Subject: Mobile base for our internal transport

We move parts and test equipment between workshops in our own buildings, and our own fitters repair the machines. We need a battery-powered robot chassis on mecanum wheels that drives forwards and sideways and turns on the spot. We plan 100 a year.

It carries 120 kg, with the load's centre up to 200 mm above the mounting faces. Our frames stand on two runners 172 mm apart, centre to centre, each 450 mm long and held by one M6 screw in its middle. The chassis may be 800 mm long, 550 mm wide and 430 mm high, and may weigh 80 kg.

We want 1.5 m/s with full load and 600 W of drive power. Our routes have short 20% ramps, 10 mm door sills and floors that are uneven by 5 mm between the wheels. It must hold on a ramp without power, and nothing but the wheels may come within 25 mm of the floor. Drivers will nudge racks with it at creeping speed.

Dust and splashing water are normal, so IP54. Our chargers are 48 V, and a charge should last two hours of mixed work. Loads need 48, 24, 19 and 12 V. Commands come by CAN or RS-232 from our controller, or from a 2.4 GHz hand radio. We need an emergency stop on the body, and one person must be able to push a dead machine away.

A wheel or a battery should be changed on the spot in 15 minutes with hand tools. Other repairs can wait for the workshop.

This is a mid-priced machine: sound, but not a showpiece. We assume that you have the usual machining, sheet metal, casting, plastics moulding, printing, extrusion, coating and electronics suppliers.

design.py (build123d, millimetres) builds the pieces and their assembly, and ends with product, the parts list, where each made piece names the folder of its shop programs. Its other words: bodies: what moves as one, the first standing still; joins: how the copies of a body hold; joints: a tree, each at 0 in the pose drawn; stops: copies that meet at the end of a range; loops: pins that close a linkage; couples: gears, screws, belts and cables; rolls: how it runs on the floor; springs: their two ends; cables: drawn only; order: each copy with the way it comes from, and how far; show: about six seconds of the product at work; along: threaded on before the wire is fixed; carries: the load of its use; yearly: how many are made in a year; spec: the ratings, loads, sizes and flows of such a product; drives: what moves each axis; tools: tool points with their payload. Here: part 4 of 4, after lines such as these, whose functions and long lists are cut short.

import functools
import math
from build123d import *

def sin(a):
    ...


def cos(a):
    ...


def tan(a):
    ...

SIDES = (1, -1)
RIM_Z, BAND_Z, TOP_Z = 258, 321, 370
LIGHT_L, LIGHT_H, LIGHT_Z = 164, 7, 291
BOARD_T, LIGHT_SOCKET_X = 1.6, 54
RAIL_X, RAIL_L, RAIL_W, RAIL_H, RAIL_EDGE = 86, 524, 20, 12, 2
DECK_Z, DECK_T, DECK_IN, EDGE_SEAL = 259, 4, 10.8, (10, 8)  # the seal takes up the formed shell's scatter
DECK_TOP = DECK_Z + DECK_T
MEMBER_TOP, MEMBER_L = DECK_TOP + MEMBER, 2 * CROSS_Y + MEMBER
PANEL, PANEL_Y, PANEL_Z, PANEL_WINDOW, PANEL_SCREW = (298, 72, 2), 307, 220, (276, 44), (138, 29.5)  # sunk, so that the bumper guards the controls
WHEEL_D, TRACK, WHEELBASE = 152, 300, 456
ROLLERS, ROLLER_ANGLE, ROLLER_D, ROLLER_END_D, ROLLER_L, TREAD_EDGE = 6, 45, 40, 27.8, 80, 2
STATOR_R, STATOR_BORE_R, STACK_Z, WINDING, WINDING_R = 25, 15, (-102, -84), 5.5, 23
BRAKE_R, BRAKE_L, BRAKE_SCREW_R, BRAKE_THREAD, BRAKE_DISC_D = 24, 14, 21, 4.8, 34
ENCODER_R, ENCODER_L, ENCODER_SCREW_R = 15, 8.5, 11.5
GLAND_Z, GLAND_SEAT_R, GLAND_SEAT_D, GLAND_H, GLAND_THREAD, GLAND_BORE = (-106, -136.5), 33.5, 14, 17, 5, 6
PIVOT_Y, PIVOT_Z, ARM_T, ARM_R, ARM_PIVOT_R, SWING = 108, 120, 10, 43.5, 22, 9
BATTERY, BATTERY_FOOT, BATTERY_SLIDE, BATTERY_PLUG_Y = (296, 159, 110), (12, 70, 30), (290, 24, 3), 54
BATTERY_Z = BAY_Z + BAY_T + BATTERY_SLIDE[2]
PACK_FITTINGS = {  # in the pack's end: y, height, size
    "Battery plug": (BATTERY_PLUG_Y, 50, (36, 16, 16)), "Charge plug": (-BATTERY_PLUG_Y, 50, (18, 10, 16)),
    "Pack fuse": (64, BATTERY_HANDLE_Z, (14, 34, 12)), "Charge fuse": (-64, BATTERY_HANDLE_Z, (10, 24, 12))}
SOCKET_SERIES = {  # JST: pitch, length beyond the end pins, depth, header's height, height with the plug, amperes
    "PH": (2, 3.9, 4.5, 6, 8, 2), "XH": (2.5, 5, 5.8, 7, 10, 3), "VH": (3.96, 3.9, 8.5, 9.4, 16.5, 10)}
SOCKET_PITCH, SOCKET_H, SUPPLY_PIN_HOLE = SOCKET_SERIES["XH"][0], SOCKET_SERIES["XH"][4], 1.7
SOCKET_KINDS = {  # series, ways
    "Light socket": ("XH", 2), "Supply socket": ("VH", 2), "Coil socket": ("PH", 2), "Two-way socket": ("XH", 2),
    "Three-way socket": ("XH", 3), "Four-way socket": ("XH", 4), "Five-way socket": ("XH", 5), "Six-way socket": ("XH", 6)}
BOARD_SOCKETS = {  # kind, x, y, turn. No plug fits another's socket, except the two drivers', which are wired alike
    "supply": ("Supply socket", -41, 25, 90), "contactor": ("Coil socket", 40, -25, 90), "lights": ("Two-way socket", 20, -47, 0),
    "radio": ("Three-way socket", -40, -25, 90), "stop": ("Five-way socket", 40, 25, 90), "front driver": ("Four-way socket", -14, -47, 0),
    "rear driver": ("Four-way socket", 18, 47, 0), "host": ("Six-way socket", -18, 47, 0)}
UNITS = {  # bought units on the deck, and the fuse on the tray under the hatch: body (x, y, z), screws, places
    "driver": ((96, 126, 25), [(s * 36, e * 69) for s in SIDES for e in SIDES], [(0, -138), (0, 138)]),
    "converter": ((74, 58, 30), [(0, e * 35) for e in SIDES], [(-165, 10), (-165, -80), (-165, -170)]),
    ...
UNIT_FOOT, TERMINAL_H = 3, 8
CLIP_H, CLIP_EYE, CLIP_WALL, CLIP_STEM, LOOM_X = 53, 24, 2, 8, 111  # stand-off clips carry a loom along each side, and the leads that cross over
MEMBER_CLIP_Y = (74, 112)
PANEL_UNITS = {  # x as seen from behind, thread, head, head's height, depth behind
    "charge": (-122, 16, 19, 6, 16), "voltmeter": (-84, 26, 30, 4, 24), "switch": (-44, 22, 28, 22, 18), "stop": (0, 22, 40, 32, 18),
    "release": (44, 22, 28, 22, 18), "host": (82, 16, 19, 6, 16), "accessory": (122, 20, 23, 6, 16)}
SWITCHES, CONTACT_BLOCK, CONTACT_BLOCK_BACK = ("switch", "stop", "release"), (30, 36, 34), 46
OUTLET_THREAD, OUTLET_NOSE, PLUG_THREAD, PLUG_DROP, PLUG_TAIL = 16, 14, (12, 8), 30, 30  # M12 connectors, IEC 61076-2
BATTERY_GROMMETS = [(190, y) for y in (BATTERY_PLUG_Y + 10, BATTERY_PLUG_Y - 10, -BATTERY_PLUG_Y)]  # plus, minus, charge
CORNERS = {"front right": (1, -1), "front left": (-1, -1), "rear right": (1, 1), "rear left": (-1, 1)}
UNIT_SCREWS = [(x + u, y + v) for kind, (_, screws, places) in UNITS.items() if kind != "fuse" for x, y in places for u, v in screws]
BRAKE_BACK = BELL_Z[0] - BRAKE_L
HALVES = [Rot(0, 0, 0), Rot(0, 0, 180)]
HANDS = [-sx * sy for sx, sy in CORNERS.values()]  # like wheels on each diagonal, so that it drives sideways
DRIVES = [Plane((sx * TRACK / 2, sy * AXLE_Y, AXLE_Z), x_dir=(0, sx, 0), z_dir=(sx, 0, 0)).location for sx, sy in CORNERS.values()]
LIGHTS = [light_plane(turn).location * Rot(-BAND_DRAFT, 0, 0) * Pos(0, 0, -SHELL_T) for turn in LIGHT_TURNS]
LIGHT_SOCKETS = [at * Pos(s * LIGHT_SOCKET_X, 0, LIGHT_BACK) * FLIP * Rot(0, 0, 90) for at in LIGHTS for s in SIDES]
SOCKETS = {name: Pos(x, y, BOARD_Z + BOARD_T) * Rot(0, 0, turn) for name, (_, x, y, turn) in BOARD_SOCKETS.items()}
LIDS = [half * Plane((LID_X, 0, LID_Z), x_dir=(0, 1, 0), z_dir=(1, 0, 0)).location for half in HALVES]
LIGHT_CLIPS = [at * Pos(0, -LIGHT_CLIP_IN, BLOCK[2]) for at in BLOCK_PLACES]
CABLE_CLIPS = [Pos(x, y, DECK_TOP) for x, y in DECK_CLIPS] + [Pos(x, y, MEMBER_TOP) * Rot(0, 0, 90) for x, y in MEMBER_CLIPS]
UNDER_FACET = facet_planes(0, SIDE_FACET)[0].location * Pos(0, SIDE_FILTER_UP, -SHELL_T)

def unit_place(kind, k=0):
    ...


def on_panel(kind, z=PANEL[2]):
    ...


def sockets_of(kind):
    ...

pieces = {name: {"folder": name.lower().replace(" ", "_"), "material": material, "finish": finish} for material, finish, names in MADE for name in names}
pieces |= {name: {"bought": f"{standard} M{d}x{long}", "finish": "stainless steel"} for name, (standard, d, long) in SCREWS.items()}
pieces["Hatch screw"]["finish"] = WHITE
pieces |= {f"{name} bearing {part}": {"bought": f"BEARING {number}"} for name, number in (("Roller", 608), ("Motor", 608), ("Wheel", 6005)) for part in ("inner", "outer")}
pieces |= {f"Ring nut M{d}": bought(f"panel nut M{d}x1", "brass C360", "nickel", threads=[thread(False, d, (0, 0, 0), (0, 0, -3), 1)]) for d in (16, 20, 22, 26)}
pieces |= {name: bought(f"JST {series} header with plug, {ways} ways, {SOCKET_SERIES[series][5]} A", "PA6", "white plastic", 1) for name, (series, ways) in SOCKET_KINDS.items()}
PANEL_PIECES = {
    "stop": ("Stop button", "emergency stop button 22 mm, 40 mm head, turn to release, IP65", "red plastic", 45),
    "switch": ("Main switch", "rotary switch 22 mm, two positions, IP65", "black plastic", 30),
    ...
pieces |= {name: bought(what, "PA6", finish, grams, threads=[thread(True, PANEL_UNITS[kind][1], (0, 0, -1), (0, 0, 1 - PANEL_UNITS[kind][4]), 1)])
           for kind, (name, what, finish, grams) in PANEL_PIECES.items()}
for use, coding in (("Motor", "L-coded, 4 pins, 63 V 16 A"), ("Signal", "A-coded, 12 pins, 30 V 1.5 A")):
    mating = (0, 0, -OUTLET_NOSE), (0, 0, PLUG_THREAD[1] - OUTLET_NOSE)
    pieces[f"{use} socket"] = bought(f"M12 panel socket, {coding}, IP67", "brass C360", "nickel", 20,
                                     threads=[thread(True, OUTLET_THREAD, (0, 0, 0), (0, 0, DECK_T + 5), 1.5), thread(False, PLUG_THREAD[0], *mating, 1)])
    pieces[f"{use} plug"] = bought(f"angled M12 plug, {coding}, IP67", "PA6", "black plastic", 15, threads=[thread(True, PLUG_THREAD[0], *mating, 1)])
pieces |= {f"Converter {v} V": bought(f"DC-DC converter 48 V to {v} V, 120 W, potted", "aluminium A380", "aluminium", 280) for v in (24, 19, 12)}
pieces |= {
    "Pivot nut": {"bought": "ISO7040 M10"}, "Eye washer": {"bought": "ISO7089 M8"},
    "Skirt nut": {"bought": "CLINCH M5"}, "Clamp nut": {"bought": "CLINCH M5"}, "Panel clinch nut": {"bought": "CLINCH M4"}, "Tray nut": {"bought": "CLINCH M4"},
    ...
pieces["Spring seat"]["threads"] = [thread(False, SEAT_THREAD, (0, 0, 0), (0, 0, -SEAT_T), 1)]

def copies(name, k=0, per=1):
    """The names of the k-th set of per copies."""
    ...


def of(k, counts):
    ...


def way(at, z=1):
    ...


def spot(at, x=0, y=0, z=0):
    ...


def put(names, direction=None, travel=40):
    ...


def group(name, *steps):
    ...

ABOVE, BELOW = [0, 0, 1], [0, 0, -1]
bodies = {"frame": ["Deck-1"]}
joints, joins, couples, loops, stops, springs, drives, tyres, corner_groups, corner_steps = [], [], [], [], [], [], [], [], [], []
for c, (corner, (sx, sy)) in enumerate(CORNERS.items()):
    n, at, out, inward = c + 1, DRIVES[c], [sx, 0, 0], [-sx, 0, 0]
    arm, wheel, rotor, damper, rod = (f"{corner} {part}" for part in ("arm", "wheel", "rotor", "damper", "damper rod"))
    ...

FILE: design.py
# MIG welds for the frame; elastic adhesive inside the shell
joins += [[name, "Deck-1", "weld"] for name in ["Front apron-1", "Rear apron-1", "Battery bay-1", "Control box-1", *of(0, {"Long member": 2, "Cross member": 2})]]
joins += [[stay, name, "weld"] for stay in copies("Bumper stay", 0, 2) for name in ("Deck-1", "Front apron-1")]
joins += [[stay, name, "weld"] for stay in copies("Rear stay", 0, 2) for name in ("Control box-1", "Rear apron-1")]
joins += [["Panel frame-1", name, "weld"] for name in ("Control box-1", "Deck-1")]
joins += [["Control box-1", "Rear apron-1", "weld"], *[[a, b, "weld"] for a in copies("Cross member", 0, 2) for b in copies("Long member", 0, 2)]]
joins += [[name, "Shell-1", "glue"] for name in of(0, {"Shell block": 8, "Top membrane": 2, "Side membrane": 2, "Diffuser": 4, "Hatch frame": 1, "Rear cover frame": 1})]
joins += [[f"{where} filter-{k}", f"{where} membrane-{k}", "glue"] for where in ("Top", "Side") for k in (1, 2)]
joins += [[insert, block, "press"] for insert, block in zip(copies("Shell insert", 0, 8), copies("Shell block", 0, 8))]
joins += [[piece, block, "glue"] for name in ("Shell pad", "Light clip") for piece, block in zip(copies(name, 0, 8), copies("Shell block", 0, 8))]
joins += [[name, "Deck-1", "snap"] for name in of(0, {"Grommet": 3, "Slot trim": 2})]
joins += [[name, "Deck-1", "press"] for name in copies("Skirt stud", 0, 4)] + [[name, "Panel frame-1", "press"] for name in copies("Panel clinch nut", 0, 6)]
joins += [[f"{name}-1", "Battery-1", "press"] for name in PACK_FITTINGS]
joins += [[block, PANEL_PIECES[kind][0] + "-1", "clamp"] for block, kind in zip(copies("Contact block", 0, 3), SWITCHES)]
joins += [[name, "Tray-1", "press"] for name in of(0, {"Standoff": 6, "Tray nut": 2})]
joins += [[name, "Deck-1", "glue"] for name in of(0, {"Edge seal": 1, "Skirt pad": 4})] + [[slide, "Battery bay-1", "glue"] for slide in copies("Battery slide", 0, 4)]
BOARD_SOCKET_COPIES = of(0, {kind: len(sockets_of(kind)) for kind, *_ in BOARD_SOCKETS.values()})
joins += [[name, "Main board-1", "solder"] for name in BOARD_SOCKET_COPIES]
joins += [[name, f"Light board-{k + 1}", "solder"] for k in range(4) for name in copies("Light socket", k, 2)]
for k in range(2):
    joins += [[f"Skirt bracket-{k + 1}", "Battery bay-1", "weld"], [f"Bumper facing-{k + 1}", f"Bumper bar-{k + 1}", "glue"],
              *[[f"{name}-{k + 1}", f"Bay lid-{k + 1}", join] for name, join in (("Battery clamp", "weld"), ("Lid rim", "weld"), ("Lid handle", "weld"), ("Lid seal", "glue"))],
              [f"Lid seal-{k + 1}", f"Lid rim-{k + 1}", "glue"], [f"Battery pad-{k + 1}", f"Battery clamp-{k + 1}", "glue"],
              *[[post, f"Long member-{k + 1}", "weld"] for post in copies("Rail post", k, 4)],
              *[[nut, f"Skirt bracket-{k + 1}", "press"] for nut in copies("Skirt nut", k, 2)], *[[nut, f"Battery clamp-{k + 1}", "press"] for nut in copies("Clamp nut", k, 2)]]

FRONT, REAR = [0, -1, 0], [0, 1, 0]
order = [
    *[group(f"skirt bracket {k + 1}", put(f"Skirt bracket-{k + 1}"), put(copies("Skirt nut", k, 2), ABOVE, 30)) for k in range(2)],
    *[group(f"battery clamp {k + 1}", put(f"Battery clamp-{k + 1}"), put(f"Bay lid-{k + 1}", way(at)), put([f"Lid rim-{k + 1}", f"Lid handle-{k + 1}"], way(at)),
            put(copies("Clamp nut", k, 2), ABOVE, 10), put(f"Lid seal-{k + 1}", way(at)), put(f"Battery pad-{k + 1}", way(at, -1))) for k, at in enumerate(LIDS)],
    *[group(f"bumper {k + 1}", put(f"Bumper bar-{k + 1}"), put(f"Bumper facing-{k + 1}", side, 30)) for k, side in enumerate((FRONT, REAR))],
    *[group(f"shell block {k + 1}", put(f"Shell block-{k + 1}"), put(f"Shell insert-{k + 1}", BELOW, 12), put(f"Shell pad-{k + 1}", BELOW, 10),
            put(f"Light clip-{k + 1}", ABOVE, 10)) for k in range(8)],
    *[group(f"light board {k + 1}", put(f"Light board-{k + 1}"), put(copies("Light socket", k, 2), way(at, -1), 10)) for k, at in enumerate(LIGHTS)],
    *[group(f"light {k + 1}", put(f"Diffuser-{k + 1}"), put(f"@light board {k + 1}", way(at, -1), 10), put(copies("Light screw", k, 2), way(at, -1), 15)) for k, at in enumerate(LIGHTS)],
    group("panel frame", put("Panel frame-1"), put(copies("Panel clinch nut", 0, 6), FRONT, 10)),
    group("battery", put("Battery-1"), put(["Pack fuse-1", "Charge fuse-1"], [1, 0, 0], 15)),
    group("main board", put("Main board-1"), put(BOARD_SOCKET_COPIES, ABOVE, 10)),
    group("tray", put("Tray-1"), put(of(0, {"Standoff": 6, "Tray nut": 2}), BELOW, 15), put("@main board", ABOVE, 10), put("Fuse-1", ABOVE),
          put(of(0, {"Board screw": 6, "Fuse screw": 2}), ABOVE, 30)),
    group("control panel", put("Control panel-1"), put([name + "-1" for name, *_ in PANEL_PIECES.values()], REAR, 35),
          put(of(0, {"Ring nut M22": 3, "Ring nut M26": 1, "Ring nut M16": 2, "Ring nut M20": 1}), FRONT, 35), put(copies("Contact block", 0, 3), FRONT, 15)),
    group("shell", put("Shell-1"), put(of(0, {"Top membrane": 2, "Hatch frame": 1, "Rear cover frame": 1}), BELOW, 120), put(copies("Top filter", 0, 2), BELOW, 120),
          *[put(f"Side {layer}-{k + 1}", way(half * UNDER_FACET, -1), 160) for k, half in enumerate(HALVES) for layer in ("membrane", "filter")],
          *[put(f"@light {k + 1}", way(at, -1), 40) for k, at in enumerate(LIGHTS)], *[put(f"@shell block {k + 1}", BELOW, 30) for k in range(8)]),
    *corner_groups,
    put("Deck-1"), put(copies("Skirt stud", 0, 4), ABOVE, 15), put(copies("Long member", 0, 2), ABOVE), put(copies("Cross member", 0, 2), ABOVE), put(copies("Rail post", 0, 8), ABOVE, 10),
    put("Battery bay-1", BELOW), *[put(of(k, {"Pivot lug": 2, "Guide lug": 2}), side, 50) for k, side in enumerate((FRONT, REAR))], put("@skirt bracket 1", BELOW), put("@skirt bracket 2", BELOW),
    put("Front apron-1", BELOW, 130), put("Rear apron-1", BELOW, 130), put("Control box-1", BELOW, 130), put("@panel frame", REAR), put(of(0, {"Bumper stay": 2, "Rear stay": 2}), BELOW, 130),
    put(of(0, {"Motor socket": 4, "Signal socket": 4}), BELOW, 15), put(copies("Socket nut", 0, 8), ABOVE, 15),
    put(of(0, {"Grommet": 3, "Slot trim": 2}), ABOVE, 10), put("Edge seal-1", ABOVE, 120), put(copies("Skirt pad", 0, 4), BELOW, 15),
    put("@bumper 1", FRONT), put(copies("Bumper screw", 0, 3), REAR, 15), put("@bumper 2", REAR), put(copies("Bumper screw", 1, 3), FRONT, 15),
    *corner_steps,
    put([*copies("Motor driver", 0, 2), *[name + "-1" for name in (
        "Converter 24 V", "Converter 19 V", "Converter 12 V", "Contactor", "Main contactor", "Safety relay", "Charge diode", "Release battery",
        "Power block", "Accessory block", "Radio receiver")]], ABOVE, 110),
    put(copies("Deck screw", 0, len(UNIT_SCREWS)), ABOVE, 50), put("@tray", ABOVE, 90), put(copies("Tray screw", 0, 4), ABOVE, 15), put(copies("Cable clip", 0, len(CABLE_CLIPS)), ABOVE, 15),
    put("Panel gasket-1", REAR), put("@control panel", REAR, 70), put(copies("Panel screw", 0, 6), REAR, 30),
    put(copies("Battery slide", 0, 4), [1, 0, 0], 400), put("@battery", [1, 0, 0], 430), put(["Battery plug-1", "Charge plug-1"], [1, 0, 0], 100),
    put("@battery clamp 1", [1, 0, 0], 100), put("@battery clamp 2", [-1, 0, 0], 100),
    put(copies("Clamp washer", 0, 4), BELOW, 30), put(copies("Clamp screw", 0, 4), BELOW, 30),
    put(copies("Post pad", 0, 8), ABOVE, 10), put("@shell", ABOVE, 120), put(copies("Shell screw", 0, 8), BELOW, 130),
    *[{"put": [f"Skirt-{k + 1}"], "path": [[0, 0, -6.2], [60 * s, 0, 0]]} for k, s in enumerate(SIDES)], put(copies("Skirt screw", 0, 4), BELOW, 15),
    put(["Hatch gasket-1", "Rear cover gasket-1"], ABOVE), put(["Hatch-1", "Rear cover-1"], ABOVE), put(copies("Hatch screw", 0, 10), ABOVE, 15),
    put(copies("Rail", 0, 2), ABOVE), put(copies("Rail screw", 0, 8), ABOVE, 30)]


# The product: cables

def lead(d, colour, *corners, body="frame"):
    """A cable along straight runs, with bends of three diameters and a little more at the corners."""
    points = [Vector(*p) for p in corners]
    ways = [(b - a).normalized() for a, b in zip(points, points[1:])]
    through = [(points[0], ways[0])]
    for p, before, after in zip(points[1:], ways, ways[1:]):
        back = 3.1 * d * tan(before.get_angle(after) / 2)
        through += [(p - before * back, before), (p + after * back, after)]
    through.append((points[-1], ways[-1]))
    through = [now for now, last in zip(through, [None] + through) if last is None or (now[0] - last[0]).dot(now[1]) > 0.5]
    return {"d": d, "finish": f"{colour} rubber", "through": [[body, [round(v, 2) for v in p], [round(v, 4) for v in w]] for p, w in through]}


def over(z, start, *via, end):
    """Up from a terminal, along at one height or at those of the points on the way, and down to the next."""
    corners = [(*p[:2], p[2] if len(p) > 2 else z) for p in (start[:2], *via)]
    return [start, *corners, (*end[:2], corners[-1][2]), end]


def loom(side, out, up, *ys):
    """Points along one side's loom, so far from the middle of the clips' eyes."""
    return [(side * (LOOM_X + out), y, DECK_TOP + CLIP_H + up) for y in ys]


def terminal(kind, k, x, y):
    return spot(unit_place(kind, k), x, y, UNITS[kind][0][2] + TERMINAL_H)


def plug(name):
    series, _ = SOCKET_KINDS[BOARD_SOCKETS[name][0]]
    return spot(SOCKETS[name], z=SOCKET_SERIES[series][4])


def behind(kind):
    """The terminals in a panel unit's rear face."""
    return spot(on_panel(kind), z=-PANEL_UNITS[kind][4])


def beside(kind, side):
    """The terminals in the side of a switch's contact block."""
    return spot(on_panel(kind), -side * CONTACT_BLOCK[0] / 2, 0, CONTACT_BLOCK[2] / 3 - CONTACT_BLOCK_BACK)


def from_switch(kind, x, y, z):
    """From the top of a contact block, along under the deck to a slot."""
    start = (-PANEL_UNITS[kind][0], y, PANEL_Z + CONTACT_BLOCK[1] / 2)
    return [start, (start[0], y, z), (x, y, z)]


def from_socket(kind, y):
    x, _, z = start = behind(kind)
    return [start, (x, y, z)]


def from_battery(k, name):
    (x, y), (_, z, size) = BATTERY_GROMMETS[k], PACK_FITTINGS[name]
    return [(BATTERY[0] / 2 + size[2], y, BATTERY_Z + z), (x, y, BATTERY_Z + z)]


def on(first, z, *via, end):
    """Carries a run on upward from its last corner, and over to a terminal."""
    return [*first, *over(z, first[-1], *via, end=end)[1:]]


LIGHT_CORES = (("red", SOCKET_PITCH / 2), ("black", -SOCKET_PITCH / 2))
LINK_X, LINK_Y = LIGHT_CLIPS[0].position.X, LIGHT_CLIPS[4].position.Y


def light_link(a, b, sx, sy):
    """From an end light round one corner of the shell to a side light, through the clips and outside all of the frame's cables."""
    via = [(sx * LIGHT_SOCKET_X, sy * LINK_Y), (sx * LINK_X, sy * LINK_Y), (sx * LINK_X, sy * LIGHT_SOCKET_X)]
    return [lead(1.6, colour, spot(LIGHT_SOCKETS[a], -up, z=SOCKET_H), *[(x, y, LIGHT_Z + up) for x, y in via], spot(LIGHT_SOCKETS[b], -up, z=SOCKET_H))
            for colour, up in LIGHT_CORES]


# Supply rails
#   48 V, 40 A:  battery with its 50 A pack fuse, 40 A fuse, main contactor, power block, and on to the accessory block; 6 mm2 single cores.
#                The main switch carries only the main contactor's coil and the voltmeter, 0.1 A behind that coil's 1 A fuse.
#                Its cable holds plus, switched plus and minus; coil and voltmeter return to the power block's minus pole by a black 0.5 mm2 lead
#   48 V drive:  power block, contactor, both drivers; 15 A rated at 82% efficiency, and the drivers limit it to 28 A.
#                With 8.5 A for the converters and 3 A of 48 V for accessories, the battery gives 39.5 A at most
#   54.6 V charge, 5 A: charge socket, blocking diode, the pack's 10 A charge fuse; 1.5 mm2. The socket's pins are dead without a charger,
#                whose plug bridges the third pin and so opens the safety relay's loop
#   24 V, 5 A:   first converter; main board with its 3 A fuse, lights, safety relay, contactor coil, and through the drivers the four brakes, 1.2 A
#   24 V release, 1.2 A: release battery, kept charged from the 24 V rail; release switch, held on by hand; the drivers' forcing inputs. It frees the brakes
#                for 20 minutes with the stop pressed or the pack flat, and its second contact opens the safety relay's loop
#   19 V, 6 A and 12 V, 10 A: second and third converter; with 48 and 24 V, each fused, to the accessory socket
#   Each converter's cable holds its two leads in and its two leads out
#   5 V and 3.3 V: made on the main board; radio receiver and logic. The drivers feed the encoders with 5 V
# Each motor: one 15 A driver channel, by a 3 x 1 mm2 cable and a 16 A plug; 4.8 A rated, 14 A peak; 42 V of back EMF at 4000 rpm
# Each encoder and brake: the same channel, by a twelve-core screened cable (A and B in pairs, Z, U, V, W, 5 V, 0 V, two for the brake).
#   Both cables of a drive unplug under the deck
# Stop button: two NC contacts to the safety relay, a stop of category 1. The instant contact tells the main board, which ramps the drives down
#   at 1.5 m/s2, 1.33 s from top speed; 1.5 s after the press the delayed contact cuts the contactor's coil and the brakes' supply.
#   The radio's and the host's stop take the same ramp, and then the board's transistor opens the coil's loop. All other moves keep to 1.5 m/s2 too.
#   If power fails, the brakes alone stop it at 0.29 g, laden. In sideways travel, with the payload's centre at its limit,
#   200 mm above the rails, that just unloads the wheels of one side, and can lift them while they stand on the rollers' inner ends.
#   A lighter load is stopped harder and could tip it, so the track must grow
# The panel's leads arch over the deck with the slack to draw the panel out. The lights stay in the shell, on one plug under the hatch
CROSS_Z = MEMBER_TOP + CLIP_H
cables = [
    lead(5, "red", *on(from_battery(0, "Battery plug"), CROSS_Z - 4, (130, MEMBER_CLIP_Y[0]), end=terminal("fuse", 0, 0, -18))),
    lead(5, "black", *on(from_battery(1, "Battery plug"), 310, end=terminal("block", 0, -10, 14))),
    lead(5, "red", *over(CROSS_Z - 6, terminal("fuse", 0, 0, 18), (-18, MEMBER_CLIP_Y[1]), (112, MEMBER_CLIP_Y[1]), end=terminal("contactor", 1, 7, 14))),
    lead(5, "red", *over(330, terminal("contactor", 1, 7, -14), end=terminal("block", 0, 12, 42))),
    lead(5, "red", *over(330, terminal("block", 0, 10, -42), end=terminal("contactor", 0, 0, 14))),
    lead(5, "red", *over(330, terminal("contactor", 0, -7, -14), end=terminal("driver", 0, 0, 24))),
    lead(5, "red", *over(340, terminal("contactor", 0, 8, -14), (LOOM_X, -102), *loom(1, 0, 8, -62, 96), (50, 114, 324), end=terminal("driver", 1, 0, 24))),
    lead(5, "black", *over(330, terminal("block", 0, -10, -42), (60, -22, 336), (60, -98, 318), end=terminal("driver", 0, 0, 40))),
    lead(5, "black", *over(331, terminal("block", 0, -12, 42), (100, 88), (60, 94, 316), end=terminal("driver", 1, 0, 40))),
    *[lead(5, colour, *over(CROSS_Z + 4, terminal("block", 0, x, 32), (140 + x, MEMBER_CLIP_Y[1] + y), end=terminal("block", 1, 12, y - 18)))
      for colour, x, y in (("red", 4, 4), ("black", -4, -4))],
    lead(5, "grey", *on(from_battery(2, "Charge plug"), 310, end=terminal("diode", 0, 0, 15))),
    lead(6, "grey", *on(from_socket("charge", 270), 322, *loom(1, 0, -7, 225, -195), end=terminal("diode", 0, 6, -15))),
    lead(3, "yellow", *over(316, terminal("diode", 0, -8, 15), *loom(1, 8, 0, -165, 201), end=terminal("relay", 0, 0, -14))),
    lead(6, "grey", *over(322, terminal("converter", 0, 14, 20), end=terminal("block", 1, -11, -40))),
    lead(6, "grey", *over(323, terminal("converter", 1, 8, 20), *loom(-1, 4, 7, -60, 66), end=terminal("block", 1, -2, -40))),
    lead(6, "grey", *over(323, terminal("converter", 2, 14, 20), *loom(-1, -4, 7, -150, 76), end=terminal("block", 1, -4, -30))),
    lead(9, "grey", *on(from_socket("accessory", 266), 332, end=terminal("block", 1, 4, 40))),
    lead(4, "grey", *over(335, terminal("block", 1, 12, -4), (-70, 88), (-70, 25), end=plug("supply"))),
    lead(4, "yellow", *on(from_switch("stop", 130, 284, 252), 326, end=terminal("relay", 0, 0, 14))),
    lead(4, "yellow", *over(316, terminal("relay", 0, -24, 14), (130, 229, 332), (103, 215, 332), *loom(1, -8, 0, 185, 25), (70, 25, 328), end=plug("stop"))),
    lead(3, "yellow", beside("release", 1), beside("stop", -1)),
    lead(3, "grey", *on(from_switch("switch", 113, 277, 249), 340, end=terminal("contactor", 1, -19, 16))),
    lead(2, "black", *over(324, terminal("contactor", 1, -19, 12.5), end=terminal("block", 0, -4, 42))),
    lead(3, "grey", *from_socket("voltmeter", beside("switch", 1)[1]), beside("switch", 1)),
    lead(3, "yellow", *over(328, plug("contactor"), (40, -84), end=terminal("contactor", 0, -19, 16))),
    lead(3, "grey", *over(314, terminal("block", 1, -12, 22), end=terminal("release", 0, -10, -26))),
    lead(4, "blue", *on(from_switch("release", -130, 284, 252), 326, end=terminal("release", 0, 0, 26))),
    lead(3, "blue", *over(312, terminal("release", 0, 12, 26), *loom(-1, 6, -4, 215, 94), end=terminal("driver", 1, 30, 36))),
    lead(3, "blue", *over(312, terminal("release", 0, 12, -26), (-140, 215, 306), *loom(-1, 0, -9, 215, -84), (-10, -84), end=terminal("driver", 0, 30, 36))),
    lead(4, "purple", *over(328, plug("front driver"), end=terminal("driver", 0, -30, 36))),
    lead(4, "purple", *over(328, plug("rear driver"), end=terminal("driver", 1, -30, 36))),
    lead(4, "purple", *on([*from_socket("host", 278), (behind("host")[0], 278, 247), (-113, 278, 247)], 324, *loom(-1, -2, 7, 240, 126), (-60, 126, 328), (-40, 47, 328), end=plug("host"))),
    lead(3, "grey", *over(316, terminal("receiver", 0, 0, 10), *loom(-1, -8, 0, -255, -35), (-70, -25, 326), end=plug("radio"))),
    *[lead(1.6, colour, *over(342 + up, spot(SOCKETS["lights"], -up, z=SOCKET_H), (20 - up, -260), end=(LIGHT_SOCKET_X, -295 - 2 * up, LIGHT_Z + up)),
           spot(LIGHT_SOCKETS[0], -up, z=SOCKET_H)) for colour, up in LIGHT_CORES],
    *light_link(1, 6, -1, -1), *light_link(4, 7, -1, 1), *light_link(5, 2, 1, 1)]
for c, (corner, (sx, sy)) in enumerate(CORNERS.items()):
    for z, start, x, colour in ((GLAND_Z[0], GLAND_SEAT_R - 1, 36, "orange"), (GLAND_Z[1], ENCODER_R, 13.5, "green")):
        gx, gy, _ = spot(DRIVES[c], z=z)
        tail_y, tail_z = gy - sy * PLUG_TAIL, DECK_Z - PLUG_DROP
        cables += [lead(GLAND_BORE, colour, *over(320, (gx, gy, DECK_TOP + 5), end=terminal("driver", int(sy > 0), -sy * sx * x, -46))),
                   {"d": GLAND_BORE, "finish": f"{colour} rubber", "through": [
                       *[[f"{corner} arm", spot(DRIVES[c], 0, up, z), ABOVE] for up in (start, GLAND_SEAT_R + GLAND_H + 3)],
                       ["frame", [gx, tail_y - sy * 24, tail_z - 24], ABOVE], ["frame", [gx, tail_y, tail_z], [0, sy, 0]]]}]
    # The motor cable's jacket ends in the gland; its three cores lie in the room round the winding
    cables += [lead(1.8, colour, spot(DRIVES[c], x, GLAND_SEAT_R - 1, GLAND_Z[0] + z), spot(DRIVES[c], x, WINDING_R + 2.5, GLAND_Z[0] + z),
                    spot(DRIVES[c], s * (WINDING_R + 0.9) * sin(25), (WINDING_R + 0.9) * cos(25), GLAND_Z[0] + z), body=f"{corner} arm")
               for colour, s, x, z in (("brown", 1, 0.6, -0.2), ("black", -1, -1.3, 0.4), ("grey", 1, 0.2, 1.7))]
    turned = DRIVES[c] * Rot(0, 0, 60)
    cables += [lead(1.2, colour, spot(turned, BRAKE_SCREW_R, y, BRAKE_BACK), spot(turned, BRAKE_SCREW_R, y, BRAKE_BACK - 5), spot(turned, ENCODER_R, y, BRAKE_BACK - 5),
                    body=f"{corner} arm") for colour, y in (("red", 1), ("black", -1))]


def lifted(end):
    """The arms of one axle at their bump stops."""
    return {f"{corner} arm": SWING * (sy == end) for corner, (_, sy) in CORNERS.items()}


product = {
    "name": "Mecanum wheel mobile robot chassis",
    "yearly": 100,
    "pieces": pieces, "bodies": bodies, "joins": joins, "joints": joints, "loops": loops, "stops": stops, "couples": couples, "springs": springs,
    "drives": drives, "cables": cables, "order": order,
    "rolls": {"along": [0, -1, 0], "wheels": tyres},
    # The payload stands on both rails
    "tools": [{"on": "Rail-1", "at": [0, 0, TOP_Z + RAIL_H], "payload_kg": 120}],
    "carries": [{"on": copies("Rail", 0, 2), "newtons": 1180}],
    "show": [
        {"light": True, "seconds": 0.4}, {"move": {"roll": 300}, "seconds": 1.2, "steady": True},
        *[{"move": {"roll": roll} | lifted(end), "seconds": seconds, "steady": True}
          for roll, end, seconds in ((400, -1, 0.4), (500, 0, 0.4), (300 + WHEELBASE, 0, 1), (400 + WHEELBASE, 1, 0.4), (500 + WHEELBASE, 0, 0.4))],
        {"move": {"roll": 0} | {f"{corner} roller {k + 1}": 360 * hand for corner, hand in zip(CORNERS, HANDS) for k in range(ROLLERS)}, "seconds": 2.4}],
    "spec": {"size": [710, 490, 385], "grams": 70000, "volts": 48, "watts": 600, "ip": 54, "run_hours": 2},
}
